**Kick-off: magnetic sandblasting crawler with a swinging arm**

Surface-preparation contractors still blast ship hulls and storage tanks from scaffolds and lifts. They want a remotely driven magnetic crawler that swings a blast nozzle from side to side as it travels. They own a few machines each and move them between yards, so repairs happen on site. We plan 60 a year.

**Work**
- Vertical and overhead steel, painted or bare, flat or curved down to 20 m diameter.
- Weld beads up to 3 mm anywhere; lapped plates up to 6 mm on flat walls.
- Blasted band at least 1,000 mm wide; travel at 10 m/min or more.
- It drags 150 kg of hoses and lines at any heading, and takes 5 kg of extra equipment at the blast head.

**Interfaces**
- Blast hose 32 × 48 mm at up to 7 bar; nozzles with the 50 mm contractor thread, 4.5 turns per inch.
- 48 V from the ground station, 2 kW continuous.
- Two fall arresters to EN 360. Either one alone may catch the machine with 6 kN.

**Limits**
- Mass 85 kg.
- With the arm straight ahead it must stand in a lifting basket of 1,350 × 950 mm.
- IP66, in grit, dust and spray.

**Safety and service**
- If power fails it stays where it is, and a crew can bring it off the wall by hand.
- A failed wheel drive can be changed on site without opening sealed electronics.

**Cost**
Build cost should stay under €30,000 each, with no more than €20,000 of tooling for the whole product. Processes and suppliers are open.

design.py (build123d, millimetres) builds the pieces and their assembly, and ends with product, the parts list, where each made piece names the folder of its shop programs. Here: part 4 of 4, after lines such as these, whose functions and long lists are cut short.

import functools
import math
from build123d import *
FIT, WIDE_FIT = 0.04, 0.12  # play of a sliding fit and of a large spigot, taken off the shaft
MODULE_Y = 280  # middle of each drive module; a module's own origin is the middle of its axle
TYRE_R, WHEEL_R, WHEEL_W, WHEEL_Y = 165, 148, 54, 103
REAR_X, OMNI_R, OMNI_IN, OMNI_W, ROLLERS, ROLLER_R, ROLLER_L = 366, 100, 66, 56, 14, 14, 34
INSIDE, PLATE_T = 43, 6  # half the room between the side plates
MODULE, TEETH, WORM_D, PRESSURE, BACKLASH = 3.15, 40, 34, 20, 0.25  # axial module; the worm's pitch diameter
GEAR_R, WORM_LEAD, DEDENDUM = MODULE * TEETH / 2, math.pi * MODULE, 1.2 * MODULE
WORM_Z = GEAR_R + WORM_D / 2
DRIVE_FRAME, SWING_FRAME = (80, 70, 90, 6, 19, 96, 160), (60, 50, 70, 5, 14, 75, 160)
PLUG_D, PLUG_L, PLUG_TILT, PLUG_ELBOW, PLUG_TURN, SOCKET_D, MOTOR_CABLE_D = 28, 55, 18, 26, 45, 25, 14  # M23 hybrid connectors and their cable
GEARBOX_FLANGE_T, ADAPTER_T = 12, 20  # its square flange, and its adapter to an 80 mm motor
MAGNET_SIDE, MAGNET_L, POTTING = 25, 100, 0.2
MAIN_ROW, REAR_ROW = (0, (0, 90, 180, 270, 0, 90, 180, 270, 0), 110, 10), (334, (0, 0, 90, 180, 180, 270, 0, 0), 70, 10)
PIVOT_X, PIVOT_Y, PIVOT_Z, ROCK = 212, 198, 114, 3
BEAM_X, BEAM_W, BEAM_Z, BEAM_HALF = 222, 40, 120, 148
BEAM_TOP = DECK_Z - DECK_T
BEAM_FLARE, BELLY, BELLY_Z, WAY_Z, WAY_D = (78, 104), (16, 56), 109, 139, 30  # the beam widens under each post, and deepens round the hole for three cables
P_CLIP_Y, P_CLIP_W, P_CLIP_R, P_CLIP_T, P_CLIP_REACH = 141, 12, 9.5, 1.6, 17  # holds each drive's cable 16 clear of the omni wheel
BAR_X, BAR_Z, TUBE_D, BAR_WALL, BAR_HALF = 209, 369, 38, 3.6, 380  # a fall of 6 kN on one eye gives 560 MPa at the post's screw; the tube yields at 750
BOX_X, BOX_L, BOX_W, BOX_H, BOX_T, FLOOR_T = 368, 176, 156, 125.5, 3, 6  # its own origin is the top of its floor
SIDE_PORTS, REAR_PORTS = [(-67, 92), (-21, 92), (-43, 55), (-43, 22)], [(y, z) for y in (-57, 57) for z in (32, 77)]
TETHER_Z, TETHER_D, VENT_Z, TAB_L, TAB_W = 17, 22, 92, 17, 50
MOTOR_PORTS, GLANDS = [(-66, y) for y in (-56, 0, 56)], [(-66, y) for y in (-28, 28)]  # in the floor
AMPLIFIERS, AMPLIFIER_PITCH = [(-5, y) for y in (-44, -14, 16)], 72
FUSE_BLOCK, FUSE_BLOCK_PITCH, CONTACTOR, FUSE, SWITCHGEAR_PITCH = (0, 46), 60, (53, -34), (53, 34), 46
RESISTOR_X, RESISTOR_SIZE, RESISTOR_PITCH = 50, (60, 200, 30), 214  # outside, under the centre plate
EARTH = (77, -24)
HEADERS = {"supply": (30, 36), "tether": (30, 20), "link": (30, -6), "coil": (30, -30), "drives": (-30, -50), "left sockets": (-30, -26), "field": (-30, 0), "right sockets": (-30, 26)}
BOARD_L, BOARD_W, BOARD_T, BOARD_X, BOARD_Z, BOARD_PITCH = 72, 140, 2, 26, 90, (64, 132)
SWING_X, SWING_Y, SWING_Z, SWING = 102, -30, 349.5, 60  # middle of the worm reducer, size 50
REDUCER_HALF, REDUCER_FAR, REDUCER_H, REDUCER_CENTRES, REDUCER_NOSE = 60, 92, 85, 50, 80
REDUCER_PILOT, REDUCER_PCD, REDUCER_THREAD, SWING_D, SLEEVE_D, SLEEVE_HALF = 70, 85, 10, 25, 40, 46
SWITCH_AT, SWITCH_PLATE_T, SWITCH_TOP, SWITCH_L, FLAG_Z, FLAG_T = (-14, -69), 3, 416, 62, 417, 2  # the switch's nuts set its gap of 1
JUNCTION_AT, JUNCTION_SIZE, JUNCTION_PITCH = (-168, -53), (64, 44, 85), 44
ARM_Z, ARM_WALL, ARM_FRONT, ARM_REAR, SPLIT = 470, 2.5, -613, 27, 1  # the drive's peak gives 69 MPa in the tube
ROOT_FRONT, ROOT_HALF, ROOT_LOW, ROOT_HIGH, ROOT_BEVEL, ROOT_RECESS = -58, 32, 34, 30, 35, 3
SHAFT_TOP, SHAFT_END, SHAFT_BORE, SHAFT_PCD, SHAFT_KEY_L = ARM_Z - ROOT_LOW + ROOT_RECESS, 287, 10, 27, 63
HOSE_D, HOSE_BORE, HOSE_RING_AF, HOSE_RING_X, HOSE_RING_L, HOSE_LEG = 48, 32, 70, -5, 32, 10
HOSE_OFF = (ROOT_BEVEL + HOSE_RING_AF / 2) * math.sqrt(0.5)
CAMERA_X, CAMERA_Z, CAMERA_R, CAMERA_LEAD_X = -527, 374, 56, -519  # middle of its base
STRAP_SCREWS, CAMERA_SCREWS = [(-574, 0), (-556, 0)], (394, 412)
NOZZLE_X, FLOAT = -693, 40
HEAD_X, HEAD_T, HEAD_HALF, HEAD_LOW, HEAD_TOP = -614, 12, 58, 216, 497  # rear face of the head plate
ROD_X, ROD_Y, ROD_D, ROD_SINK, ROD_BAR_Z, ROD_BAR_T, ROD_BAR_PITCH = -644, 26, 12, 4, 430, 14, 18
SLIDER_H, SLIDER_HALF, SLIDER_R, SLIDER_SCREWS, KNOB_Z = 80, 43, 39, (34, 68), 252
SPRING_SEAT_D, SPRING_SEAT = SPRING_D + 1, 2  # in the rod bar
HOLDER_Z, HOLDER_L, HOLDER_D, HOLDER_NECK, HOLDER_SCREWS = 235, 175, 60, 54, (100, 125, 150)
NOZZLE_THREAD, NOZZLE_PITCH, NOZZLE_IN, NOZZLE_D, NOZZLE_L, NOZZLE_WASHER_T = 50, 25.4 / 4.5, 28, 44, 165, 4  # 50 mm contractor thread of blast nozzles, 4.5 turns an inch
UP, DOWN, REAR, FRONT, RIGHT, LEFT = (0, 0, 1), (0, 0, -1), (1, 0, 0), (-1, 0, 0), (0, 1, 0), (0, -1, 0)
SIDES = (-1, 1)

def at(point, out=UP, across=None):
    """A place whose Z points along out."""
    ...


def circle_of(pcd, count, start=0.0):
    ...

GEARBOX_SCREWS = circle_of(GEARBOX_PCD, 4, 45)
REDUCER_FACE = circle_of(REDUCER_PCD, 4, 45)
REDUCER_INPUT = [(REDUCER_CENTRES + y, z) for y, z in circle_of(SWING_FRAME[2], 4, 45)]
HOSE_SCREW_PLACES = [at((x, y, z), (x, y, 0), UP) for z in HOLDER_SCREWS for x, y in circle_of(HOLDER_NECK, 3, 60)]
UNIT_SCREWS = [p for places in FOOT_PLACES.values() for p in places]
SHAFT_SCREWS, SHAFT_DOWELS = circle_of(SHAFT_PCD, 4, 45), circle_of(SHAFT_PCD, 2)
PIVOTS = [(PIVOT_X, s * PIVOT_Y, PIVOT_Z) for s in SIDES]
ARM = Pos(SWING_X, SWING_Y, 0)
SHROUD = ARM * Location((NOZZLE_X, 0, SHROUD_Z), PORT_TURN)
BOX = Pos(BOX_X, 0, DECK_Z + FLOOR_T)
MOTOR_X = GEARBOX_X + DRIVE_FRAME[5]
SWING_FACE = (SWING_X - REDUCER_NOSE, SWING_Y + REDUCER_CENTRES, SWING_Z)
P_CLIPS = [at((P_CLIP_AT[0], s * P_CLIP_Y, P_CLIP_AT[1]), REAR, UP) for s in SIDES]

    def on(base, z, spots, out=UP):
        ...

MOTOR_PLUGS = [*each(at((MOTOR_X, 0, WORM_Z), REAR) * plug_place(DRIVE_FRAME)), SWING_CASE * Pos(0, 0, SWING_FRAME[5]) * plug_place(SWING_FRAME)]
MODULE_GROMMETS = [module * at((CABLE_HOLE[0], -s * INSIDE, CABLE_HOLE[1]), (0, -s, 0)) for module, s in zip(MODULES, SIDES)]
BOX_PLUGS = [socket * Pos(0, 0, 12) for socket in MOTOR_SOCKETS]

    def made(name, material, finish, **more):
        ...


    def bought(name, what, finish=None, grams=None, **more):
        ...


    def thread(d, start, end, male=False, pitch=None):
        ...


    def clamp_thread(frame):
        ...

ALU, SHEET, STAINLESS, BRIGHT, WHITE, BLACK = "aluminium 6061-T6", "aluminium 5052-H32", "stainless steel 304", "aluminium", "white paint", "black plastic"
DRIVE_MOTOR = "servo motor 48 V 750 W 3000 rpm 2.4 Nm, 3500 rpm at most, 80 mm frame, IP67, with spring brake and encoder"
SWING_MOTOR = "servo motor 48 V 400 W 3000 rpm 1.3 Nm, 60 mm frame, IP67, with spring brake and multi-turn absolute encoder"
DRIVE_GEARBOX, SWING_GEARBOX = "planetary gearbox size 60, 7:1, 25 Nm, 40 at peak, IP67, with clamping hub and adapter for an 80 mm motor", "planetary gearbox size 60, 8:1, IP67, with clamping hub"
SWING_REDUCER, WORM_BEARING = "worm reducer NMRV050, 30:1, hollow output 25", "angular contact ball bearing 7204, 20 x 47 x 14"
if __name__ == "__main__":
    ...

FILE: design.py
    # Every screw and nut but those of lid and covers is set with threadlocker; in the floor of the box it also seals the holes.
    SCREWS = {"ISO4762 M3x8": ["Board screw"], "ISO4762 M4x6": ["Earth screw"], "ISO4762 M4x8": ["Unit screw", "Resistor screw"], "ISO4762 M4x12": ["Input clamp screw"], "ISO4762 M5x16": ["Worm cap screw", "Tail screw", "Rib screw"],
              "ISO4762 M5x20": ["Bearing cap screw", "Hose ring screw", "Pinch screw", "Gearbox screw"], "ISO4762 M5x100": ["Swing motor screw"], "ISO4762 M6x10": ["Box screw"], "ISO4762 M6x12": ["Stop screw"],
              "ISO4762 M6x16": ["Yoke screw", "Handle screw", "Shaft screw", "Rail screw"], "ISO4762 M6x20": ["Motor screw", "Rod screw"], "ISO4762 M6x25": ["Root screw", "Foot screw", "Rod bar screw"],
              "ISO4762 M6x30": ["Head clamp screw"], "ISO4762 M6x110": ["Tie screw"], "ISO4762 M5x10": ["Clip screw"], "ISO4762 M8x20": ["Reducer screw"],
              "ISO4762 M8x25": ["Bracket screw"], "ISO4762 M8x30": ["Head plate screw"], "ISO4762 M8x55": ["Crossbar screw"],
              "ISO7380 M4x6": ["Swing cover screw"], "ISO7380 M4x8": ["Guard screw", "Flag screw"], "ISO7380 M5x8": ["Cover screw", "Strap screw"], "ISO7380 M5x10": ["Camera screw"], "ISO7380 M5x25": ["Nose screw"],
              "ISO7380 M6x10": ["Switch bracket screw"], "ISO7380 M8x16": ["Ring screw"], "ISO10642 M4x8": ["Lid screw"], "ISO10642 M4x12": ["Junction screw"],
              "ISO10642 M6x16": ["Deck screw", "Mount screw"], "ISO10642 M8x20": ["Rear axle screw"], "ISO10642 M8x25": ["Hub screw", "Wheel screw"], "ISO4026 M6x6": ["Sleeve screw"],
              "ISO4026 M6x8": ["Coupling screw", "Shroud screw"], "ISO4026 M6x10": ["Pin screw"], "ISO4026 M6x12": ["Brush screw"], "TAPPING 4.2x9.5": ["Hose screw"], "ISO7040 M16": ["Eye nut"], "DIN6799 12": ["Circlip"],
              "ISO4035 M12x1": ["Switch nut"], "ISO4035 M20x1.5": ["Shaft nut"], "ISO7089 M6": ["Tie washer"], "ISO7089 M20": ["Shaft washer"], "ISO2338 6x16": ["Shaft dowel"], "ISO2338 10x20": ["Clevis dowel"]}
    PIECES = [
        *[made(name, ALU, BRIGHT) for name in ("Centre plate", "Beam", "Post", "Saddle", "Left clevis", "Right clevis", "Side plate", "Inner plate", "Bearing cap", "Worm cap", "Seal cap", "Motor mount", "Rear spacer",
                                               "Bearing spacer", "End washer", "Tail plate", "Handle", "Swing bracket", "Flange ring", "Root block", "Root cap", "Hose ring", "Head clamp", "Head cap",
                                               "Head plate", "Head foot", "Rod bar", "Slider", "Guide sleeve", "Nozzle holder", "Rear axle", "Tie post", "Main yoke", "Rear yoke", "Hub cap", "Arm tube")],
        made("Hub", "steel C45", "zinc steel"),
        made("Pivot pin", "stainless steel 420", "stainless steel"),
        *[made(name, SHEET, WHITE) for name in ("Cover top", "Cover side", "Left fender", "Right fender", "Swing cover", "Lid")],
        *[made(name, SHEET, BRIGHT) for name in ("Box floor", "Box front", "Box rear", "Box rim", "Cover rail")],
        *[made(name, STAINLESS, "stainless steel") for name in ("Eye sleeve", "Main guard", "Rear guard", "Switch bracket", "Flag", "Camera strap", "Head spring")],
        *[made(name, "alloy steel 42CrMo4", "zinc steel") for name in ("Axle", "Swing shaft", "Crossbar")],
        made("Loop", "mild steel S235", "zinc steel"),
        made("Guide rod", "hardened shaft steel", "chrome"),
        *[made(name, "steel C45", "blackened steel") for name in ("Gear spacer", "Coupling")],
        *[made(name, "aluminium A356", BRIGHT) for name in ("Wheel", "Shroud")],
        *[made(name, ALU, "#3a3a3c anodised aluminium") for name in ("Head rib", "Worm housing")],
        made("Magnet nose", "HDPE", BLACK),
        made("Tyre", "rubber NR", "black rubber"),
        made("Controller board", "FR4", "green plastic"),
        *[bought(name, what, "stainless steel") for what, names in SCREWS.items() for name in names],
        bought("Post screw", "ISO4762 M12x80 class 10.9, zinc flake", "zinc steel"),
        bought("Post washer", "ISO7089 M12 300 HV, zinc flake", "zinc steel"),
        bought("Worm", "worm shaft of a gear set of 80 centres, module 3.15, one start, right hand, case-hardened and ground, with a hexagon socket in its free end", "steel", material="case-hardening steel 16MnCr5"),
        bought("Worm wheel", "throated worm wheel of a gear set of 80 centres, module 3.15, 40 teeth, CuSn12Ni", "bronze", material="phosphor bronze"),
        *[bought(f"Axle bearing {ring}", "ball bearing 6006, 30 x 55 x 13", "steel", grams, material="steel") for ring, grams in (("inner", 44), ("outer", 72))],
        *[bought(f"Omni bearing {ring}", "sealed ball bearing 6004-2RS, 20 x 42 x 12", "steel", grams, material="steel") for ring, grams in (("inner", 25), ("outer", 44))],
        bought("Worm bearing inner", WORM_BEARING, "steel", 35, material="steel"),
        bought("Worm bearing outer", WORM_BEARING, "steel", 75, material="steel"),
        bought("Cap O-ring", "ORING 133x2.5"),
        bought("Worm O-ring", "ORING 44x2"),
        bought("Lid O-ring", "O-ring 208 x 2.5 NBR, laid in a rectangular groove", "black rubber", material="rubber NBR"),
        bought("Axle shim", "shim ring DIN 988 45 x 55 x 0.3", "steel", material="steel"),
        bought("Worm shim", "shim ring DIN 988 37 x 47 x 0.3", "steel", material="steel"),
        bought("Axle seal", "shaft lip seal 30 x 42 x 7 NBR with dust lip", "black rubber", 10, material="rubber NBR"),
        bought("Worm seal", "shaft lip seal 20 x 35 x 7 NBR", "black rubber", 8, material="rubber NBR"),
        bought("Gear key", "parallel key DIN 6885 A 10x8x45", "steel", material="steel"),

        bought("Hub key", "parallel key DIN 6885 A 8x7x32", "steel", material="steel"),
        bought("Coupling key", "parallel key DIN 6885 A 5x5x18", "steel", material="steel"),
        bought("Swing gearbox key", "parallel key DIN 6885 A 5x5x18", "steel", material="steel"),
        bought("Swing key", "parallel key DIN 6885 A 8x7x63", "steel", material="steel"),
        bought("Pivot bush", "flanged dry bush 16 x 18 x 17, steel-backed bronze, 250 MPa", "bronze", material="bronze"),
        bought("Slide bush", "dry bush 12 x 14 x 20, steel-backed bronze", "bronze", material="bronze"),
        bought("Wiper", "rod wiper 12 x 18 x 4 NBR", "black rubber", material="rubber NBR"),
        bought("Access plug", "sealing plug for an 8 mm hole, NBR", "black rubber", material="rubber NBR"),
        bought("Grease plug", "screw plug M12x1.5 with captive seal", "blackened steel", 20, threads=[thread(12, (0, 0, 0), (0, 0, -9), True)]),
        bought("Crank plug", "hexagon socket screw plug DIN 908 M12x1.5 with captive seal", "stainless steel", 11, threads=[thread(12, (0, 0, 0), (0, 0, -9), True)]),
        bought("Cable clip", "rubber-lined P-clip DIN 3016, 14 x 12, stainless steel", "black rubber", 9, material="stainless steel"),
        bought("Tether eye", "eye bolt M16 x 70, forged stainless steel, 700 kg", "stainless steel", 450, material="stainless steel", threads=[thread(16, (0, 0, -20), (0, 0, -70), True, 2)]),
        bought("Drive motor", DRIVE_MOTOR, "black paint", 2300),
        bought("Drive rotor", DRIVE_MOTOR, "steel", 700),
        bought("Swing motor", SWING_MOTOR, "black paint", 1350),
        bought("Swing rotor", SWING_MOTOR, "steel", 350),
        bought("Drive gearbox", DRIVE_GEARBOX, "steel", 900, threads=[thread(5, (x, y, 0), (x, y, GEARBOX_FLANGE_T)) for x, y in GEARBOX_SCREWS]
               + [thread(6, (x, y, DRIVE_FRAME[5]), (x, y, DRIVE_FRAME[5] - 16)) for x, y in circle_of(DRIVE_FRAME[2], 4, 45)]),
        bought("Drive gearbox output", DRIVE_GEARBOX, "steel", 130),
        bought("Drive gearbox input", DRIVE_GEARBOX, "steel", 150, threads=clamp_thread(DRIVE_FRAME)),
        bought("Swing gearbox", SWING_GEARBOX, "steel", 700),
        bought("Swing gearbox output", SWING_GEARBOX, "steel", 130),
        bought("Swing gearbox input", SWING_GEARBOX, "steel", 90, threads=clamp_thread(SWING_FRAME)),
        bought("Swing reducer", SWING_REDUCER, "#3d44a0 paint", 2000, threads=[thread(8, (x, y, s * REDUCER_H / 2), (x, y, s * (REDUCER_H / 2 - REDUCER_THREAD))) for x, y in REDUCER_FACE for s in SIDES]
               + [thread(5, (-REDUCER_NOSE, y, z), (18 - REDUCER_NOSE, y, z)) for y, z in REDUCER_INPUT]),
        bought("Swing reducer output", SWING_REDUCER, "steel", 1100),
        bought("Swing reducer worm", SWING_REDUCER, "steel", 400),
        bought("Omni wheel", "double omni wheel 200 mm, 28 rubber rollers, 250 kg", "#1c1c1e plastic", 2500, material="aluminium"),
        *[bought(name, "neodymium block magnet N48SH 100 x 25 x 25, magnetised through 25, north face marked, nickel plated", "nickel", 469) for name in ("Main magnet", "Rear magnet")],
        bought("Gland", "GLAND M16"),
        bought("Grommet", "rubber grommet for a 10 mm hole, bore 5", "black rubber", material="rubber"),
        bought("Cable liner", "PVC tube 10 x 8", "white plastic", material="PVC"),
        bought("Module grommet", "split rubber grommet for a 30 mm hole, bore 14", "black rubber", material="rubber"),
        bought("Motor plug", "keyed M23 hybrid plug, 3 x 30 A, earth and 8 signals, IP67", "nickel", 110),
        bought("Box plug", "keyed M23 hybrid plug, angled, 3 x 30 A, earth and 8 signals, IP67", "nickel", 130),
        bought("Motor socket", "keyed M23 hybrid panel socket, thread M25x1.5, 3 x 30 A, earth and 8 signals, IP67", "nickel", 50, threads=[thread(SOCKET_D, (0, 0, 0), (0, 0, -6), True)]),
        bought("Camera plug", "keyed M8 plug, 4 pins, IP67", BLACK, 4),
        bought("Side socket", "panel socket M16x1, 8 pins, IP67", BLACK, 12, threads=[thread(16, (0, 0, 0), (0, 0, -6), True, 1)]),
        bought("Rear socket", "panel socket M12x1, 5 pins, IP67", "nickel", 12, threads=[thread(12, (0, 0, 0), (0, 0, -6), True, 1)]),
        bought("Tether socket", "hybrid panel socket M22x1, 2 x 50 A, earth and 9 signals, IP67", "dark grey paint", 45, threads=[thread(TETHER_D, (0, 0, 0), (0, 0, -6), True, 1)]),
        bought("Vent", "membrane vent plug M12x1, IP67", "stainless steel", 8, threads=[thread(12, (0, 0, 0), (0, 0, -7), True, 1)]),
        bought("Wheel servo drive", "servo drive 48 V, 20 A rated, 30 A peak, CANopen, with brake output, chopper and an isolated 12 V input for safe torque off", "dark grey paint", 160),
        bought("Swing servo drive", "servo drive 48 V, 12 A rated, 20 A peak, CANopen, with brake output and an isolated 12 V input for safe torque off", "dark grey paint", 130),
        bought("Braking resistor", "aluminium-clad braking resistor 5 ohm 300 W, IP67", BRIGHT, 600),
        bought("Fuse block", "block of four 58 V blade fuses: 30, 30, 15 and 3 A", BLACK, 60),
        bought("Contactor", "sealed DC contactor 100 A, coil 48 V 0.1 A, with mirror contact", BLACK, 150),
        bought("Fuse", "bolt-down fuse 50 A 58 V in its holder", "red plastic", 35),
        bought("Standoff", "aluminium hexagon standoff M3 x 90, male and female", BRIGHT, 6.5, material="aluminium", threads=[thread(3, (0, 0, 0), (0, 0, -5.5), True), thread(3, (0, 0, BOARD_Z), (0, 0, BOARD_Z - 8))]),
        bought("Junction box", "sensor junction box IP67 with three sockets", "white plastic", 180, threads=[thread(4, (s * JUNCTION_PITCH / 2, 0, 0), (s * JUNCTION_PITCH / 2, 0, -10)) for s in SIDES]),
        bought("Home switch", "inductive proximity switch M12x1, 4 mm, 12 V PNP", "nickel", 30, threads=[thread(12, (0, 0, 0), (0, 0, -50), True, 1)]),
        bought("Camera", "dome camera IP67, 12 V 4 W", "#151517 plastic", 380, threads=[thread(5, (0, 0, z - CAMERA_Z), (10, 0, z - CAMERA_Z)) for z in CAMERA_SCREWS]),
        bought("Knob", "index plunger M12x1.5, pin 6, with knurled knob", "stainless steel", 50, threads=[thread(12, (0, 0, 0), (0, 0, -8), True)]),
        bought("Blast hose", "blast hose 32 x 48, static dissipating, 12 bar", "black rubber", 1450, material="rubber", tube=HOSE_D),
        bought("Nozzle washer", "nozzle washer 32 x 50 x 4", "black rubber", material="rubber"),
        bought("Nozzle", "venturi blast nozzle 9.5 mm, boron carbide in an aluminium jacket, 50 mm contractor thread", BRIGHT, 480, threads=[thread(NOZZLE_THREAD, (0, 0, 0), (0, 0, -NOZZLE_IN), True, NOZZLE_PITCH)]),
        bought("Brush", "ring brush 124 mm, nylon bristles", BLACK, 190, material="nylon"),
    ]

    def n(name, *numbers):
        return [f"{name}-{k}" for k in numbers or (1,)]

    def first(name, count):
        return n(name, *range(1, count + 1))

    def of(k, name, count=1, part=slice(None)):
        """Module k's copies of a piece."""
        return n(name, *range(k * count + 1, (k + 1) * count + 1))[part]

    def half(k, t, name, count=1):
        """The copies on side t of module k."""
        return of(2 * k + t, name, count)

    def put(what, way=None, travel=None, **more):
        return {"put": what, **({"from": list(way), "travel": travel} if way else {}), **more}

    def group(name, *steps):
        return {"group": name, "steps": list(steps)}

    def along(place):
        return [round(v, 4) for v in Plane(place).z_dir]

    HANDS, OUT = ("left", "right"), (LEFT, RIGHT)
    FIXED = {"Worm housing": 1, "Side plate": 1, "Inner plate": 1, "Bearing cap": 2, "Cap O-ring": 2, "Axle seal": 2, "Bearing cap screw": 12, "Axle bearing outer": 2, "Worm bearing outer": 2, "Worm cap": 1, "Seal cap": 1,
             "Worm seal": 1, "Worm cap screw": 8, "Grease plug": 1, "Motor mount": 1, "Mount screw": 4, "Drive gearbox": 1, "Gearbox screw": 4, "Drive motor": 1, "Motor screw": 4, "Rear axle": 1, "Rear spacer": 2,
             "Omni bearing inner": 4, "Bearing spacer": 2, "End washer": 2, "Rear axle screw": 2, "Main yoke": 1, "Rear yoke": 1, "Main magnet": len(MAIN_ROW[1]), "Rear magnet": len(REAR_ROW[1]), "Main guard": 1, "Rear guard": 1, "Guard screw": 18,
             "Yoke screw": 8, "Tail plate": 1, "Tail screw": 4, "Handle": 1, "Handle screw": 4, "Cover top": 1, "Cover side": 2, "Left fender": 1, "Right fender": 1, "Cover screw": 4,
             "Clevis dowel": 2, "Pivot bush": 2, "Crank plug": 1, "Motor plug": 1, "Module grommet": 1, "Tie post": 4, "Tie washer": 4, "Tie screw": 4, "Axle shim": 2, "Worm shim": 2, "Worm O-ring": 2,
             "Magnet nose": 4, "Nose screw": 8, "Access plug": 1}
    WITH_AXLE = {"Axle": 1, "Worm wheel": 1, "Gear spacer": 1, "Gear key": 1, "Hub key": 2, "Hub": 2, "Hub cap": 2, "Hub screw": 2, "Wheel": 2, "Tyre": 2, "Wheel screw": 8, "Axle bearing inner": 2}
    WITH_WORM = {"Worm": 1, "Worm bearing inner": 2, "Coupling key": 2, "Coupling": 1, "Coupling screw": 1, "Drive gearbox output": 1}
    WITH_ARM = {"Swing reducer output": 1, "Swing shaft": 1, "Swing key": 1, "Shaft washer": 1, "Shaft nut": 1, "Shaft dowel": 2, "Root block": 1, "Shaft screw": 4, "Arm tube": 1, "Root cap": 1, "Root screw": 4,
                "Hose ring": 1, "Hose ring screw": 2, "Pinch screw": 1, "Flag": 1, "Flag screw": 2, "Head clamp": 1, "Head cap": 1, "Head clamp screw": 4, "Head plate": 1, "Head plate screw": 2, "Head rib": 2,
                "Rib screw": 4, "Head foot": 1, "Foot screw": 3, "Rod bar": 1, "Rod bar screw": 2, "Guide rod": 2, "Rod screw": 2, "Stop screw": 1, "Head spring": 2, "Camera strap": 1, "Strap screw": 2, "Camera": 1,
                "Camera screw": 2, "Camera plug": 1, "Cable liner": 1, "Grommet": 1}
    ROWS = (("Main", len(MAIN_ROW[1])), ("Rear", len(REAR_ROW[1])))
    WITH_HEAD = {"Slider": 1, "Guide sleeve": 2, "Sleeve screw": 4, "Slide bush": 4, "Wiper": 4, "Knob": 1, "Nozzle holder": 1, "Blast hose": 1, "Hose screw": len(HOSE_SCREW_PLACES), "Nozzle washer": 1, "Nozzle": 1, "Shroud": 1,
                 "Shroud screw": 2, "Brush": 1, "Brush screw": 2}

    def members(counts, k=0):
        return [copy for name, count in counts.items() for copy in of(k, name, count)]

    bodies = {"frame": n("Centre plate"), "arm": members(WITH_ARM), "head": members(WITH_HEAD), "swing worm": n("Swing reducer worm") + n("Swing gearbox output") + n("Swing gearbox key"),
              "swing rotor": n("Swing rotor") + n("Swing gearbox input") + n("Input clamp screw", 3)}
    joints = [{"name": "swing", "type": "hinge", "on": "frame", "moves": "arm", "at": [SWING_X, SWING_Y, SWING_Z], "axis": UP, "range": [-SWING, SWING]},
              {"name": "float", "type": "slide", "on": "arm", "moves": "head", "at": [SWING_X + ROD_X, SWING_Y, HEAD_LOW + SLIDER_H / 2], "axis": UP, "range": [0, FLOAT]},
              {"name": "swing worm", "type": "hinge", "on": "frame", "moves": "swing worm", "at": SWING_FACE, "axis": REAR},
              {"name": "swing rotor", "type": "hinge", "on": "frame", "moves": "swing rotor", "at": [SWING_FACE[0] - SWING_FRAME[5], *SWING_FACE[1:]], "axis": REAR}]
    couples = [{"follows": "swing worm", "drive": "swing", "ratio": 30, "between": ["Swing reducer worm-1", "Swing reducer output-1"], "unit": True},
               {"follows": "swing rotor", "drive": "swing worm", "ratio": 8, "between": ["Swing gearbox input-1", "Swing gearbox output-1"], "unit": True}]
    stops = [{"joint": "float", "at": 0, "between": ["Slider-1", "Head foot-1"]}, {"joint": "float", "at": FLOAT, "between": ["Slider-1", "Stop screw-1"]}]
    # Swing: motor and gearing give 180 N m; the reducer bears 120 at 360 rpm in, and the drive limits the peak. Level on a wall, the loaded arm asks 84 and the bristles' drag 14.
    # Wheels, 280:1: from rest, with a friction of 0.10, the worm passes 46% and the planetary stage 97%, so the motor's 2.4 N m give 300 and its 3.6 at 30 A give 450.
    # The planetary stage then passes 16 and 24 N m, and bears 25 and 40.
    # Under way the worm passes up to 65%, and the drive lowers its current limit to match. With the full load a straight climb asks 225 of each side, a slanted one 260 and a turn up to 400.
    drives = [{"joint": "swing", "by": ["Swing motor-1", "Swing rotor-1"], "rated": 110, "peak": 160, "speed": 72, "brake": True}]
    joins = [["Loop-1", "Crossbar-1", "weld"],  # TIG, where the legs pass through the tube
             ["Box front-1", "Box floor-1", "weld"], ["Box rear-1", "Box floor-1", "weld"], ["Box front-1", "Box rear-1", "weld"], ["Box rim-1", "Box front-1", "weld"], ["Box rim-1", "Box rear-1", "weld"],
             ["Swing key-1", "Swing shaft-1", "press"], ["Swing gearbox key-1", "Swing gearbox output-1", "press"], ["Swing gearbox input-1", "Swing rotor-1", "clamp"],
             *[[dowel, "Swing shaft-1", "press"] for dowel in first("Shaft dowel", 2)], ["Cable liner-1", "Swing shaft-1", "glue"],
             ["Shaft nut-1", "Swing shaft-1", "glue"],  # threadlocker, as at the ends of the axles
             ["Root cap-1", "Arm tube-1", "clamp"], ["Root block-1", "Arm tube-1", "clamp"], ["Head cap-1", "Arm tube-1", "clamp"], ["Head clamp-1", "Arm tube-1", "clamp"],
             # each plug locks with a quarter turn of its sleeve
             *[[plug, socket, "press"] for plug, socket in zip(first("Motor plug", 3) + first("Box plug", 3) + n("Camera plug"), first("Drive motor", 2) + n("Swing motor") + first("Motor socket", 3) + n("Camera"))],
             *[[plug, gearbox, "press"] for plug, gearbox in zip(first("Access plug", 3), first("Drive gearbox", 2) + n("Swing gearbox"))],
             *[[ring, f"Guide sleeve-{k + 1}", "press"] for k in (0, 1) for ring in of(k, "Slide bush", 2) + of(k, "Wiper", 2)]]
    wheels, module_steps = [], []
    for k, (hand, s) in enumerate(zip(HANDS, SIDES)):
        module, y, clevis, inner = f"{hand} module", s * MODULE_Y, f"{hand.title()} clevis-1", 1 - k

        def one(name):
            return f"{name}-{k + 1}"

        bodies |= {module: [*members(FIXED, k), clevis], f"{hand} wheels": members(WITH_AXLE, k), f"{hand} worm": members(WITH_WORM, k), f"{hand} rotor": [one("Drive rotor"), one("Drive gearbox input"), one("Input clamp screw")]}
        joints += [{"name": f"{hand} rock", "type": "hinge", "on": "frame", "moves": module, "at": PIVOTS[k], "axis": REAR, "range": [-ROCK, ROCK], "holds_by": "load"},  # the wall's curve sets it
                   {"name": f"{hand} drive", "type": "hinge", "on": module, "moves": f"{hand} wheels", "at": [0, y, TYRE_R], "axis": RIGHT},
                   {"name": f"{hand} worm", "type": "hinge", "on": module, "moves": f"{hand} worm", "at": [0, y, TYRE_R + WORM_Z], "axis": REAR},
                   {"name": f"{hand} rotor", "type": "hinge", "on": module, "moves": f"{hand} rotor", "at": [MOTOR_X, y, TYRE_R + WORM_Z], "axis": REAR}]
        couples += [{"follows": f"{hand} worm", "drive": f"{hand} drive", "ratio": -TEETH, "between": [one("Worm"), one("Worm wheel")]},
                    {"follows": f"{hand} rotor", "drive": f"{hand} worm", "ratio": 7, "between": [one("Drive gearbox input"), one("Drive gearbox output")], "unit": True}]
        stops += [{"joint": f"{hand} rock", "at": end * ROCK, "between": [clevis, "Beam-1"]} for end in SIDES]
        drives.append({"joint": f"{hand} drive", "by": [one("Drive motor"), one("Drive rotor")], "rated": 300, "peak": 450, "speed": 75, "brake": True})
        wheels.append([f"{hand} drive", *half(k, k, "Tyre")])
        joins += [[one("Gear key"), one("Axle"), "press"], [one("Worm wheel"), one("Axle"), "press"], [one("Worm seal"), one("Seal cap"), "press"], [one("Drive gearbox input"), one("Drive rotor"), "clamp"],
                  [*half(k, 0, "Coupling key"), one("Worm"), "press"], [*half(k, 1, "Coupling key"), one("Drive gearbox output"), "press"],
                  [one("Left fender"), *half(k, 0, "Cover side"), "weld"], [one("Right fender"), *half(k, 1, "Cover side"), "weld"],
                  *[[post, one("Inner plate"), "press"] for post in of(k, "Tie post", 4)], *[[magnet, one(f"{row} yoke"), "glue"] for row, count in ROWS for magnet in of(k, f"{row} magnet", count)]]
        for t in (0, 1):
            c, omni = 2 * k + t + 1, f"{hand} {'inner' if t == inner else 'outer'} omni"
            bodies[omni] = n("Omni wheel", c) + half(k, t, "Omni bearing outer", 2)
            joints.append({"name": omni, "type": "hinge", "on": module, "moves": omni, "at": [REAR_X, y + SIDES[t] * (OMNI_IN + OMNI_W / 2), OMNI_R], "axis": RIGHT})
            wheels.append([omni, f"Omni wheel-{c}"])
            joins += [[f"Tyre-{c}", f"Wheel-{c}", "overmould"], [f"Axle bearing inner-{c}", one("Axle"), "press"], [f"Hub-{c}", one("Axle"), "press"], [f"Axle seal-{c}", f"Bearing cap-{c}", "press"],
                      [f"Worm bearing inner-{c}", one("Worm"), "press"], [f"Hub key-{c}", one("Axle"), "press"], [f"Pivot bush-{c}", clevis, "press"],
                      [f"Hub screw-{c}", one("Axle"), "glue"], [f"Rear axle screw-{c}", one("Rear axle"), "glue"],
                      [f"Clevis dowel-{c}", clevis, "press"], [f"Cover side-{c}", one("Cover top"), "weld"], *[[ring, f"Omni wheel-{c}", "press"] for ring in half(k, t, "Omni bearing outer", 2)]]

        def bearing(name, c):
            return [f"{name} bearing inner-{c}", f"{name} bearing outer-{c}"]

        def close_side(t):
            c = 2 * k + t + 1
            return [put([f"@{hand} inner plate" if t == inner else one("Side plate")], OUT[t], 130), put([f"@cap {c}"], OUT[t], 70), put(half(k, t, "Bearing cap screw", 6), OUT[t], 25)]

        def press_hub(t):
            c = 2 * k + t + 1
            return [put([f"Hub key-{c}"], REAR, 8), put([f"Hub-{c}"], OUT[t], 40), put([f"Hub cap-{c}"], OUT[t], 10), put([f"Hub screw-{c}"], OUT[t], 30)]

        def mount_wheels(t):
            c = 2 * k + t + 1
            return [put([f"@wheel {c}"], OUT[t], 50), put(half(k, t, "Wheel screw", 4), OUT[t], 30),
                    put([f"Rear spacer-{c}"], OUT[t], 75), put([f"@omni {c}"], OUT[t], 80), put([f"End washer-{c}"], OUT[t], 10), put([f"Rear axle screw-{c}"], OUT[t], 25)]

        for t in (0, 1):
            c = 2 * k + t + 1
            module_steps += [group(f"cap {c}", put([f"Bearing cap-{c}"]), put([f"Axle seal-{c}"], OUT[t], 10), put([f"Cap O-ring-{c}"], OUT[1 - t], 10), put([f"Axle shim-{c}"], OUT[1 - t], 25)),
                             group(f"wheel {c}", put([f"Wheel-{c}"]), put([f"Tyre-{c}"], in_place="poured")),  # raw rubber is pressed and cured onto the rim
                             group(f"omni {c}", put([f"Omni wheel-{c}"]), put(bearing("Omni", 2 * c - 1), OUT[1 - t], 15), put([f"Bearing spacer-{c}"], OUT[t], 50), put(bearing("Omni", 2 * c), OUT[t], 15))]
        for j, ((row, count), screws) in enumerate(zip(ROWS, (of(k, "Guard screw", 18, slice(10)), of(k, "Guard screw", 18, slice(10, None))))):
            def shut(end, way):
                return [put(half(2 * k + j, end, "Magnet nose"), way, 10), put(half(2 * k + j, end, "Nose screw", 2), way, 30)]

            module_steps.append(group(f"{hand} {row.lower()} magnets", put([one(f"{row} yoke")]), put([one(f"{row} guard")], DOWN, 15), put(screws[:len(screws) // 2], LEFT, 10), put(screws[len(screws) // 2:], RIGHT, 10),
                                      *shut(0, FRONT), *[put([magnet], REAR, (count - i) * MAGNET_SIDE + 5) for i, magnet in enumerate(of(k, f"{row} magnet", count))], *shut(1, REAR)))
        module_steps += [
            group(f"{hand} axle", put([one("Axle")]), put([one("Gear key")], REAR, 10), put([one("Worm wheel")], RIGHT, 125), put([one("Gear spacer")], RIGHT, 85), *[put(bearing("Axle", 2 * k + t + 1), OUT[t], 60) for t in (0, 1)]),
            group(f"{hand} worm cap", put([one("Worm cap")]), put(half(k, 0, "Worm O-ring"), REAR, 10)),
            group(f"{hand} seal cap", put([one("Seal cap")]), put([one("Worm seal")], REAR, 10), put(half(k, 1, "Worm O-ring"), FRONT, 10)),
            group(f"{hand} motor", put([one("Drive gearbox"), one("Drive gearbox output"), one("Drive gearbox input")]), put(half(k, 1, "Coupling key"), DOWN, 10), put([one("Coupling")], FRONT, 30),
                  put([one("Coupling screw")], UP, 10), put([one("Motor mount")], FRONT, 60), put(of(k, "Gearbox screw", 4), FRONT, 75), put([one("Drive motor"), one("Drive rotor")], REAR, 40), put(of(k, "Motor screw", 4), REAR, 160),
                  put([one("Input clamp screw")], UP, 50), put([one("Access plug")], UP, 10), put([one("Motor plug")], along(MOTOR_PLUGS[k]), 12)),
            group(f"{hand} inner plate", put([one("Inner plate")]), put(of(k, "Tie post", 4), OUT[k], 10)),
            group(f"{hand} clevis", put([clevis]), put(half(k, 0, "Pivot bush"), REAR, 20), put(half(k, 1, "Pivot bush"), FRONT, 20), put(of(k, "Clevis dowel", 2), OUT[k], 16)),
            group(f"{hand} cover", put([one("Cover top")]), *[put(half(k, t, "Cover side"), OUT[t], 10) for t in (0, 1)], put([one("Left fender")], LEFT, 10), put([one("Right fender")], RIGHT, 10)),
            group(module, put([one("Worm housing")]), *close_side(0), put([f"@{hand} axle"], RIGHT, 150), put([one("Rear axle")], RIGHT, 90), *close_side(1),
                  *press_hub(0), *press_hub(1), put([one("Module grommet")], OUT[inner], 12),
                  put([one("Worm")], REAR, 130, lead=WORM_LEAD, at=[0, y, TYRE_R + WORM_Z]), put(bearing("Worm", 2 * k + 1), FRONT, 25), put(bearing("Worm", 2 * k + 2), REAR, 60),
                  put(half(k, 0, "Worm shim"), FRONT, 10), put(half(k, 1, "Worm shim"), REAR, 50), put([f"@{hand} worm cap"], FRONT, 10),
                  put(half(k, 0, "Worm cap screw", 4) + [one("Crank plug")], FRONT, 20), put([f"@{hand} seal cap"], REAR, 45), put(half(k, 1, "Worm cap screw", 4), REAR, 25), put([one("Grease plug")], UP, 15),
                  put(half(k, 0, "Coupling key"), DOWN, 10), put([f"@{hand} motor"], REAR, 40), put([one("Tail plate")], REAR, 20), put([one("Handle")], REAR, 40),
                  *[put(half(k, t, "Mount screw", 2) + half(k, t, "Tail screw", 2) + half(k, t, "Handle screw", 2), OUT[t], 20) for t in (0, 1)],
                  # All press work is done by now. From here on the module stays on a wooden bench, and then on its wheels on a plywood pallet.
                  put([f"@{hand} main magnets"], DOWN, 20), put([f"@{hand} rear magnets"], DOWN, 20), *[put(half(k, t, "Yoke screw", 4), OUT[t], 20) for t in (0, 1)],
                  *mount_wheels(0), *mount_wheels(1))]

    def screwed(name, places, travel):
        return [put(n(name, k + 1), along(place), travel) for k, place in enumerate(places)]

    LUGS = [SHROUD * at((0, 0, 0), (0, s, 0)) for s in SIDES]
    order = [
        *module_steps,
        group("crossbar", put(n("Crossbar")), put(n("Loop"), FRONT, 65),
              put(first("Eye sleeve", 2), UP, 45), put(n("Saddle", 1, 3), UP, 10), put(first("Tether eye", 2), UP, 80), put(n("Saddle", 2, 4), DOWN, 45), put(first("Eye nut", 2), DOWN, 35)),
        group("control box", put(n("Box floor")), put(n("Box front"), UP, 10), put(n("Box rear"), UP, 10), put(n("Box rim"), UP, 10), put(first("Gland", 2) + first("Motor socket", 3), DOWN, 20),
              put(n("Side socket", 1, 2, 3, 4), LEFT, 20), put(n("Side socket", 5, 6, 7, 8), RIGHT, 20), put(first("Rear socket", 4) + n("Tether socket") + n("Vent"), REAR, 20),
              put(first("Wheel servo drive", 2) + n("Swing servo drive") + n("Fuse block") + n("Contactor") + n("Fuse"), UP, 135), put(first("Unit screw", len(UNIT_SCREWS)) + n("Earth screw"), UP, 135),
              put(first("Standoff", 4), UP, 135), put(n("Controller board"), UP, 45), put(first("Board screw", 4), UP, 45), put(n("Lid O-ring"), UP, 10), put(n("Lid"), UP, 10), put(first("Lid screw", 8), UP, 15)),
        group("swing gearbox", put(n("Swing gearbox") + n("Swing gearbox output") + n("Swing gearbox input")), put(n("Swing gearbox key"), DOWN, 10)),
        group("swing shaft", put(n("Swing shaft")), put(n("Swing key"), REAR, 10), put(first("Shaft dowel", 2), UP, 12)),
        group("home switch", put(n("Switch bracket")), put(n("Home switch"), UP, 60), put(n("Switch nut", 1), DOWN, 50), put(n("Switch nut", 2), UP, 15)),
        group("swing drive", put(n("Swing reducer") + n("Swing reducer output") + n("Swing reducer worm")), put(["@swing gearbox"], FRONT, 35), put(n("Swing motor") + n("Swing rotor"), FRONT, 40),
              put(first("Swing motor screw", 4), FRONT, 160), put(n("Input clamp screw", 3), UP, 40), put(n("Access plug", 3), UP, 10), put(n("Motor plug", 3), along(MOTOR_PLUGS[2]), 12),
              put(n("Flange ring"), UP, 10), put(["@home switch"], UP, 60), put(first("Ring screw", 4) + first("Switch bracket screw", 2), UP, 25),
              put(n("Swing bracket"), DOWN, 10), put(first("Reducer screw", 4), DOWN, 30), put(n("Cover rail"), UP, 50), put(first("Rail screw", 2), FRONT, 20), put(n("Junction box"), DOWN, 20), put(first("Junction screw", 2), UP, 15), put(n("Swing cover"), UP, 100),
              put(first("Swing cover screw", 4), UP, 10), put(["@swing shaft"], UP, 125), put(n("Shaft washer"), DOWN, 20),
              put(n("Shaft nut"), DOWN, 20), put(n("Root block"), UP, 15), put(first("Shaft screw", 4), UP, 45), put(n("Flag"), LEFT, 10), put(first("Flag screw", 2), LEFT, 10)),
        group("camera", put(n("Camera")), put(n("Camera strap"), FRONT, 10), put(first("Camera screw", 2), FRONT, 12), put(n("Camera plug"), UP, 10)),
        group("arm tube", put(n("Arm tube")), put(n("Grommet"), DOWN, 10)),
        *[group(f"{hand} sleeve", put(of(k, "Guide sleeve")), *[put(half(k, t, name), way, 30) for name in ("Slide bush", "Wiper") for t, way in enumerate((DOWN, UP))]) for k, hand in enumerate(HANDS)],
        group("slider", put(n("Slider")), *[step for k, hand in enumerate(HANDS) for step in (put([f"@{hand} sleeve"], UP, 85), put(of(k, "Sleeve screw", 2), OUT[k], 10))]),
        group("head", put(n("Head plate")), put(first("Head rib", 2), REAR, 10), put(first("Rib screw", 4), FRONT, 25), put(n("Head foot"), DOWN, 10), put(first("Foot screw", 3), DOWN, 30),
              put(first("Guide rod", 2), UP, 10), put(first("Rod screw", 2), DOWN, 25), put(["@slider"], UP, 290), put(n("Stop screw"), FRONT, 15),
              # The free springs go over rods and sleeves; two clamps then draw the bar down the rods by 41, until its screws go in.
              put(first("Head spring", 2), UP, 210), put(n("Rod bar"), UP, 75), put(first("Rod bar screw", 2), REAR, 30), put(n("Head clamp"), REAR, 50), put(first("Head plate screw", 2), FRONT, 35),
              put(["@camera"], DOWN, 10), put(first("Strap screw", 2), DOWN, 10),
              put(["@arm tube"], UP, 30), put(n("Head cap"), UP, 30), put(first("Head clamp screw", 4), UP, 40)),
        put(n("Beam")),
        *[step for k, hand in enumerate(HANDS) for step in (put([f"@{hand} clevis"], OUT[k], 40), put(of(k, "Pivot pin"), REAR, 95), put(of(k, "Circlip"), UP, 25), put(of(k, "Pin screw"), UP, 15))],
        put(n("Centre plate"), UP, 10), put(first("Deck screw", 4), UP, 20), put(first("Post", 2), UP, 10), put(first("Post washer", 4), DOWN, 10), put(first("Post screw", 4), DOWN, 85),
        put(n("Braking resistor"), DOWN, 10), put(first("Resistor screw", 2), DOWN, 15),
        put(["@control box"], UP, 35), put(first("Box screw", 4), DOWN, 15), put(first("Box plug", 3), DOWN, 12), put(first("Cable clip", 2), REAR, 10), put(first("Clip screw", 2), REAR, 15),
        put(["@swing drive"], FRONT, 30), put(first("Bracket screw", 4), FRONT, 30),
        *[step for k, hand in enumerate(HANDS) for step in (put([f"@{hand} module"], path=[[0, SIDES[k] * 10, 0], [-3, 0, -190], [0, SIDES[k] * 120, 0]]),
                                                            put(of(k, "Tie washer", 4), OUT[k], 10), put(of(k, "Tie screw", 4), OUT[k], 115))],
        *[step for k, hand in enumerate(HANDS) for step in (put([f"@{hand} cover"], UP, 130), *[put(half(k, t, "Cover screw", 2), OUT[t], 95) for t in (0, 1)])],
        put(["@crossbar"], UP, 90), put(first("Crossbar screw", 2), REAR, 65),
        put(n("Cable liner"), UP, 170), put(["@head"], UP, 30), put(n("Root cap"), UP, 30), put(first("Root screw", 4), UP, 45), put(n("Hose ring"), RIGHT, 20), put(first("Hose ring screw", 2), RIGHT, 25),
        put(n("Nozzle holder"), UP, 270), put(n("Knob"), LEFT, 15), put(n("Blast hose"), in_place="threaded"), *screwed("Hose screw", HOSE_SCREW_PLACES, 12), put(n("Pinch screw"), UP, 40),
        put(n("Nozzle washer"), DOWN, 55), put(n("Nozzle"), DOWN, 55), put(n("Shroud"), DOWN, 110), *screwed("Shroud screw", LUGS, 10), put(n("Brush"), DOWN, 20), *screwed("Brush screw", LUGS, 15),
    ]

    def cable(d, colour, *points, body="frame"):
        """Points are (place, way) or (place, way, body)."""
        return {"d": d, "finish": f"{colour} rubber", "through": [[p[2] if len(p) > 2 else body, list(p[0]), list(Vector(p[1]).normalized())] for p in points]}

    def wire(d, colour, *points):
        """Inside the control box."""
        return cable(d, colour, *[(BOX.position + Vector(place), way) for place, way in points])

    def bridge(d, colour, start, end, height):
        """From one terminal up, across at that height, and down to another."""
        across = Vector(end[0] - start[0], end[1] - start[1]).normalized()
        reach = min(4.5 * d, math.dist(start[:2], end[:2]) / 2 - 0.5)
        return wire(d, colour, (start, UP), (Vector(*start[:2], height) + across * reach, across), (Vector(*end[:2], height) - across * reach, across), (end, DOWN))

    def tip(place, length):
        return (place * Pos(0, 0, length)).position

    def chain(d, colour, *ends):
        """From each socket's tail to the next; ends are (place, way out)."""
        return [wire(d, colour, (a, out), ((Vector(a) + Vector(b)) / 2 + Vector(out) * 5 * d, Vector(b) - Vector(a)), (b, -Vector(out))) for (a, out), (b, _) in zip(ends, ends[1:])]

    def quarter_turn(start, end, body):
        """The ends and the middle of a cable's round bend; each end is (place, way)."""
        (a, way_in), (b, way_out) = [[Vector(v) for v in point] for point in (start, end)]
        return [(*start, body), ((a + b) / 2 + (way_in - way_out) * (b - a).length / 7, way_in + way_out, body), (*end, body)]

    def through_beam(y, z):
        """A cable's place in the beam's hole."""
        return [((BEAM_X + s * BEAM_W / 2, y, WAY_Z + z), FRONT) for s in (1, -1)]

    THROUGH_GLAND = [[(tip(place, z), DOWN) for z in (-12, 25)] for place in on(BOX, -FLOOR_T, GLANDS, DOWN)]
    FROM_BOX = [((plug * Pos(PLUG_L - 10, 0, PLUG_ELBOW)).position, Plane(plug).x_dir) for plug in BOX_PLUGS]
    TO_MOTOR = [(tip(plug, PLUG_L), -Plane(plug).z_dir) for plug in MOTOR_PLUGS]
    BLOCK_IN, BLOCK_OUT = [[(FUSE_BLOCK[0] + s * x, FUSE_BLOCK[1], 37) for x in ways] for s, ways in ((1, (17, 8)), (-1, (18, 14, 10, 6)))]
    DRIVE_TOPS = [(x, y, top) for (x, y), top in zip(AMPLIFIERS, (67, 59, 67))]
    FUSE_IN, FUSE_OUT = [(FUSE[0], FUSE[1] + s * 8.5, 31) for s in (1, -1)]
    CONTACT_OUT, CONTACT_IN = [(CONTACTOR[0], CONTACTOR[1] + s * 8.5, 59) for s in SIDES]
    TETHER_END, JUNCTION_REAR = BOX_L / 2 - 16, JUNCTION_AT[0] + JUNCTION_SIZE[0] / 2
    HEADER = {name: (BOARD_X + x, y, BOARD_Z + BOARD_T + 7) for name, (x, y) in HEADERS.items()}

    def from_header(name, *points, d=3, colour="grey", pin=0):
        """Up from a header, over the nearer end of the board, and on."""
        x, y, z = Vector(HEADER[name]) + (0, pin, 0)
        out = 1 if x > BOARD_X else -1
        return wire(d, colour, ((x, y, z), UP), ((x + out * 10, y, z + 11), (out, 0, 0)), ((x + out * 20, y, z), DOWN), *points)

    # Rails: 48 V, 44 A (66 A for seconds) from the ground station through the tether socket, the slow 50 A fuse and the contactor (6 mm2) to the fuse block,
    #        and on through 30, 30 and 15 A to the three servo drives (4 mm2).
    #        48 V from the 50 A fuse (4 mm2) through the block's 3 A to the controller board. Behind fuses of their own, the board gives 48 V 1 A to each side's six accessory sockets, which lie in a chain,
    #        and makes 12 V 0.5 A (camera, home switch, safe torque off) and, with a second converter, 3.3 V 0.5 A (processor, CAN, tether link, tilt sensor).
    # Left and right drive motors, 20 A rated and 30 A peak, each with brake and encoder: one wheel servo drive, and one hybrid cable with a plug at each end.
    # Swing motor, 12 A rated and 20 A peak, with brake and encoder: the swing servo drive and such a cable. The brakes close without current.
    # Stop button: on the operator's pendant, with two contacts, whose loops come up the tether. Loop A feeds the contactor's coil from 48 V; loop B returns the three drives' safe-torque-off inputs to ground.
    #        Each cuts all drives by itself. The board tests both with pulses, opens both if one is shorted, and reads the contactor's mirror contact before each start.
    # Commands come up the tether on an isolated RS-485 pair with a ground of its own. The tether is tied to the crossbar's loop and clamped on the box's tab before it reaches its socket.
    # Home switch and camera: junction box, signal cable, controller board. Drives: CAN from the board, terminated there and in the last drive. Braking resistor, 190 W in a loaded descent: chopper of the right wheel drive.
    cables = [
        *[cable(MOTOR_CABLE_D, "black", FROM_BOX[2 * k], ((P_CLIPS[k] * Pos(P_CLIP_REACH, 0, P_CLIP_R)).position, (0, s, 0)),
                (tip(MODULE_GROMMETS[k], PLATE_T + 12), (0, s, 0), f"{hand} module"), *quarter_turn((tip(MODULE_GROMMETS[k], 0), (0, s, 0)), TO_MOTOR[k], f"{hand} module")) for k, (hand, s) in enumerate(zip(HANDS, SIDES))],
        cable(MOTOR_CABLE_D, "black", FROM_BOX[1], *through_beam(0, -2), ((90, 8, 126), FRONT), ((0, 20, 126), FRONT), ((-72, 20, 205), UP), TO_MOTOR[2]),
        cable(6, "grey", *THROUGH_GLAND[0], ((279, -24, 127), (-1, 0.3, 0)), *through_beam(-10, -6), ((90, -28, 130), FRONT), ((-5, -28, 130), FRONT), ((-58, -32, 200), UP), ((-80, -38, 290), (-0.6, -0.1, 1)),
              ((JUNCTION_REAR, JUNCTION_AT[1] + 12, 322), FRONT)),
        cable(6, "white", *THROUGH_GLAND[1], ((279, 24, 127), (-1, -0.3, 0)), *through_beam(10, -6), ((RESISTOR_X + RESISTOR_SIZE[0] / 2, 60, BEAM_TOP - 14), FRONT)),
        cable(4, "black", (ARM.position + Vector(*SWITCH_AT, SWITCH_TOP - SWITCH_L), DOWN), ((72, -92, 333), (-1, 0.4, 0)), ((20, -76, 338), FRONT), ((JUNCTION_REAR, JUNCTION_AT[1] - 12, 345), FRONT)),
        cable(5, "black", *[(ARM.position + Vector(x, 0, z), way, "arm") for x, z, way in ((CAMERA_LEAD_X, CAMERA_Z + CAMERA_R + 13, UP), (CAMERA_LEAD_X, ARM_Z - 17, UP), (CAMERA_LEAD_X + 20, ARM_Z + 3, REAR),
                                                                                       (-20, ARM_Z + 3, REAR), (0, ARM_Z - 17, DOWN), (0, SHAFT_END, DOWN))],
              ((76, -36, 262), (-1, -0.2, 0)), ((-20, -58, 292), (-1, -0.1, 0.4)), ((JUNCTION_REAR, JUNCTION_AT[1] - 12, 322), FRONT)),

        *[wire(7, "orange", ((*port, 10), UP), ((*port, 62), UP), (((port[0] + x - 15) / 2, (port[1] + y) / 2, 88), (x - 15 - port[0], y - port[1], 0)), ((x - 15, y, top), DOWN))
          for port, (x, y, top) in zip(MOTOR_PORTS, DRIVE_TOPS)],
        wire(5, "red", ((TETHER_END, 4, TETHER_Z), FRONT), ((53, 5, 36), UP), ((53, 24, 55), RIGHT), (FUSE_IN, DOWN)),
        bridge(5, "red", FUSE_OUT, CONTACT_IN, 80),
        bridge(5, "red", CONTACT_OUT, BLOCK_IN[0], 82),
        bridge(4, "red", FUSE_OUT, BLOCK_IN[1], 58),
        *[bridge(4, "red", way, (x + 21, y, top), 84) for way, (x, y, top) in zip(BLOCK_OUT, DRIVE_TOPS)],
        *[wire(4, "black", ((TETHER_END, -4, TETHER_Z), FRONT), ((50, -4, TETHER_Z + 2), (-1, 0, 0.2)), ((33, -4, 40), UP), ((33, (y - 4) / 2 if top < 60 else y / 3, 66), UP), ((21, (3 * y - 4) / 4, 80), (-1, (y + 4) / 30, 0)), ((x + 11, y, top), DOWN))
          for x, y, top in DRIVE_TOPS],
        wire(4, "green", ((TETHER_END, 0, TETHER_Z - 5), FRONT), ((58, -8, 8), LEFT), ((71, -13, 5), (1, -0.6, -0.1)), ((*EARTH, 4), (0.3, -1, 0))),  # earth, on a screw of its own
        wire(6, "white", ((*GLANDS[1], 6), UP), ((*GLANDS[1], 64), UP), ((-44, 23, 86), (1, -0.2, 0)), ((AMPLIFIERS[2][0] - 20, AMPLIFIERS[2][1] + 3, 67), DOWN)),
        from_header("supply", ((60, 46, 70), FRONT), ((12, 46, 66), FRONT), (BLOCK_OUT[3], DOWN), d=2, colour="red", pin=-1.25),
        from_header("supply", ((77, 34, 62), (0, -0.3, -1)), ((74, 14, 44), (-0.5, -1, -0.6)), ((60, 2, 28), (0, -0.3, -1)), ((TETHER_END, -4, TETHER_Z + 3), REAR), d=2, colour="black", pin=1.25),
        *[from_header(name, ((76, HEADERS[name][1] / 2, 60), DOWN), ((60, y, 36), (-0.3, 0, -1)), ((TETHER_END, y, TETHER_Z + 5), REAR)) for name, y in (("tether", 2), ("link", -2))],
        from_header("coil", ((74, -30, 76), (-0.8, 0, -1)), ((CONTACTOR[0] + 3, CONTACT_IN[1], CONTACT_IN[2]), DOWN)),
        from_header("drives", ((AMPLIFIERS[0][0] - 9, AMPLIFIERS[0][1], 67), DOWN)),
        *[bridge(3, "grey", (a[0] - 9, a[1] + 2, a[2]), (b[0] - 9, b[1] - 2, b[2]), 80) for a, b in zip(DRIVE_TOPS, DRIVE_TOPS[1:])],
        wire(6, "grey", ((*GLANDS[0], 6), UP), ((*GLANDS[0], 96), UP), ((-48, -16, 119), (1, 0.7, 0)), ((HEADER["field"][0] - 20, HEADER["field"][1], 119), REAR), (HEADER["field"], DOWN)),
    ]
    for hand, s in zip(HANDS, SIDES):
        side = [((x, s * (BOX_W / 2 - 16), z), (0, -s, 0)) for x, z in (SIDE_PORTS[k] for k in (3, 2, 0, 1))]
        rear = [((TETHER_END, y, z), FRONT) for y, z in REAR_PORTS[::-1] if y * s > 0]
        cables += [from_header(f"{hand} sockets", ((-42, s * 34, 72), (-0.3, s * 0.2, -1)), ((-43, s * 46, 36), DOWN), (side[0][0], (0, s, 0)), d=2.5), *chain(2.5, "grey", *side),
                   wire(2.5, "grey", side[-1], ((-12, s * 50, 82), (1, 0, -0.3)), ((30, s * 57, 77), REAR), (rear[0][0], REAR)), *chain(2.5, "grey", *rear)]

    def dowelled(d, face, hole):
        """The swing shaft's collar or its recess of that diameter, the face at its end, and both dowel holes: H7, and true to them within 0.02."""
        return {"general": "ISO 2768-mK", "datums": [[0, SHAFT_PCD / 2, face], [0, d / 2, face - ROOT_RECESS / 2]], "features": [{"at": [x, y, hole], "size": "H7", "position": 0.02} for x, y in SHAFT_DOWELS]}

    tolerances = {"Root block": dowelled(SLEEVE_D, SHAFT_TOP - ARM_Z, SHAFT_TOP - ARM_Z + 4), "Swing shaft": dowelled(SLEEVE_D - FIT, SHAFT_TOP, SHAFT_TOP - 4)}

    product = {
        "name": "Swing-arm sandblasting crawler",
        "yearly": 60,
        "pieces": {name: piece for entry in PIECES for name, piece in entry.items()},
        "bodies": bodies, "joins": joins, "joints": joints, "stops": stops, "couples": couples, "drives": drives,
        "rolls": {"along": FRONT, "wheels": wheels},
        "springs": [{"copy": f"Head spring-{k + 1}", "from": ["arm", [SWING_X + ROD_X, SWING_Y + s * ROD_Y, ROD_BAR_Z + SPRING_SEAT]], "to": ["head", [SWING_X + ROD_X, SWING_Y + s * ROD_Y, HEAD_LOW + SLIDER_H]]} for k, s in enumerate(SIDES)],
        "bends": [["Blast hose-1", "Hose ring-1"]],
        "tools": [{"on": "Nozzle-1", "at": [SWING_X + NOZZLE_X, SWING_Y, HOLDER_Z + NOZZLE_IN - NOZZLE_L], "payload_kg": 5}, {"on": "Crossbar-1", "at": [BAR_X, 0, BAR_Z], "payload_kg": 150}],
        "carries": [{"on": ["Crossbar-1"], "newtons": 1500}],
        "tolerances": tolerances,
        "cables": cables,
        "order": order,
        "show": [{"move": {"swing": 55, "float": 8}, "seconds": 1}, {"move": {"roll": 100}, "seconds": 0.6}, {"move": {"swing": -55, "float": 25}, "seconds": 1.8},
                 {"move": {"roll": 200}, "seconds": 0.6}, {"move": {"swing": 55, "float": 0}, "seconds": 1.8}, {"move": {"roll": 300, "swing": 0}, "seconds": 1}],
        "spec": {"size": [1175, 840, None], "grams": 85000, "volts": 48, "watts": 2000, "ip": 66,
                 "loads": [{"on": "Tether eye-1", "newtons": 6000, "way": FRONT}],  # the most that a fall arrester to EN 360 gives
                 "flows": [{"of": "air", "bar": 7, "in": [SWING_X + HOSE_RING_X, SWING_Y + HOSE_OFF, ARM_Z + HOSE_OFF], "out": [SWING_X + NOZZLE_X, SWING_Y, HOLDER_Z + NOZZLE_IN - NOZZLE_L + 5], "bore": 9}]},
    }
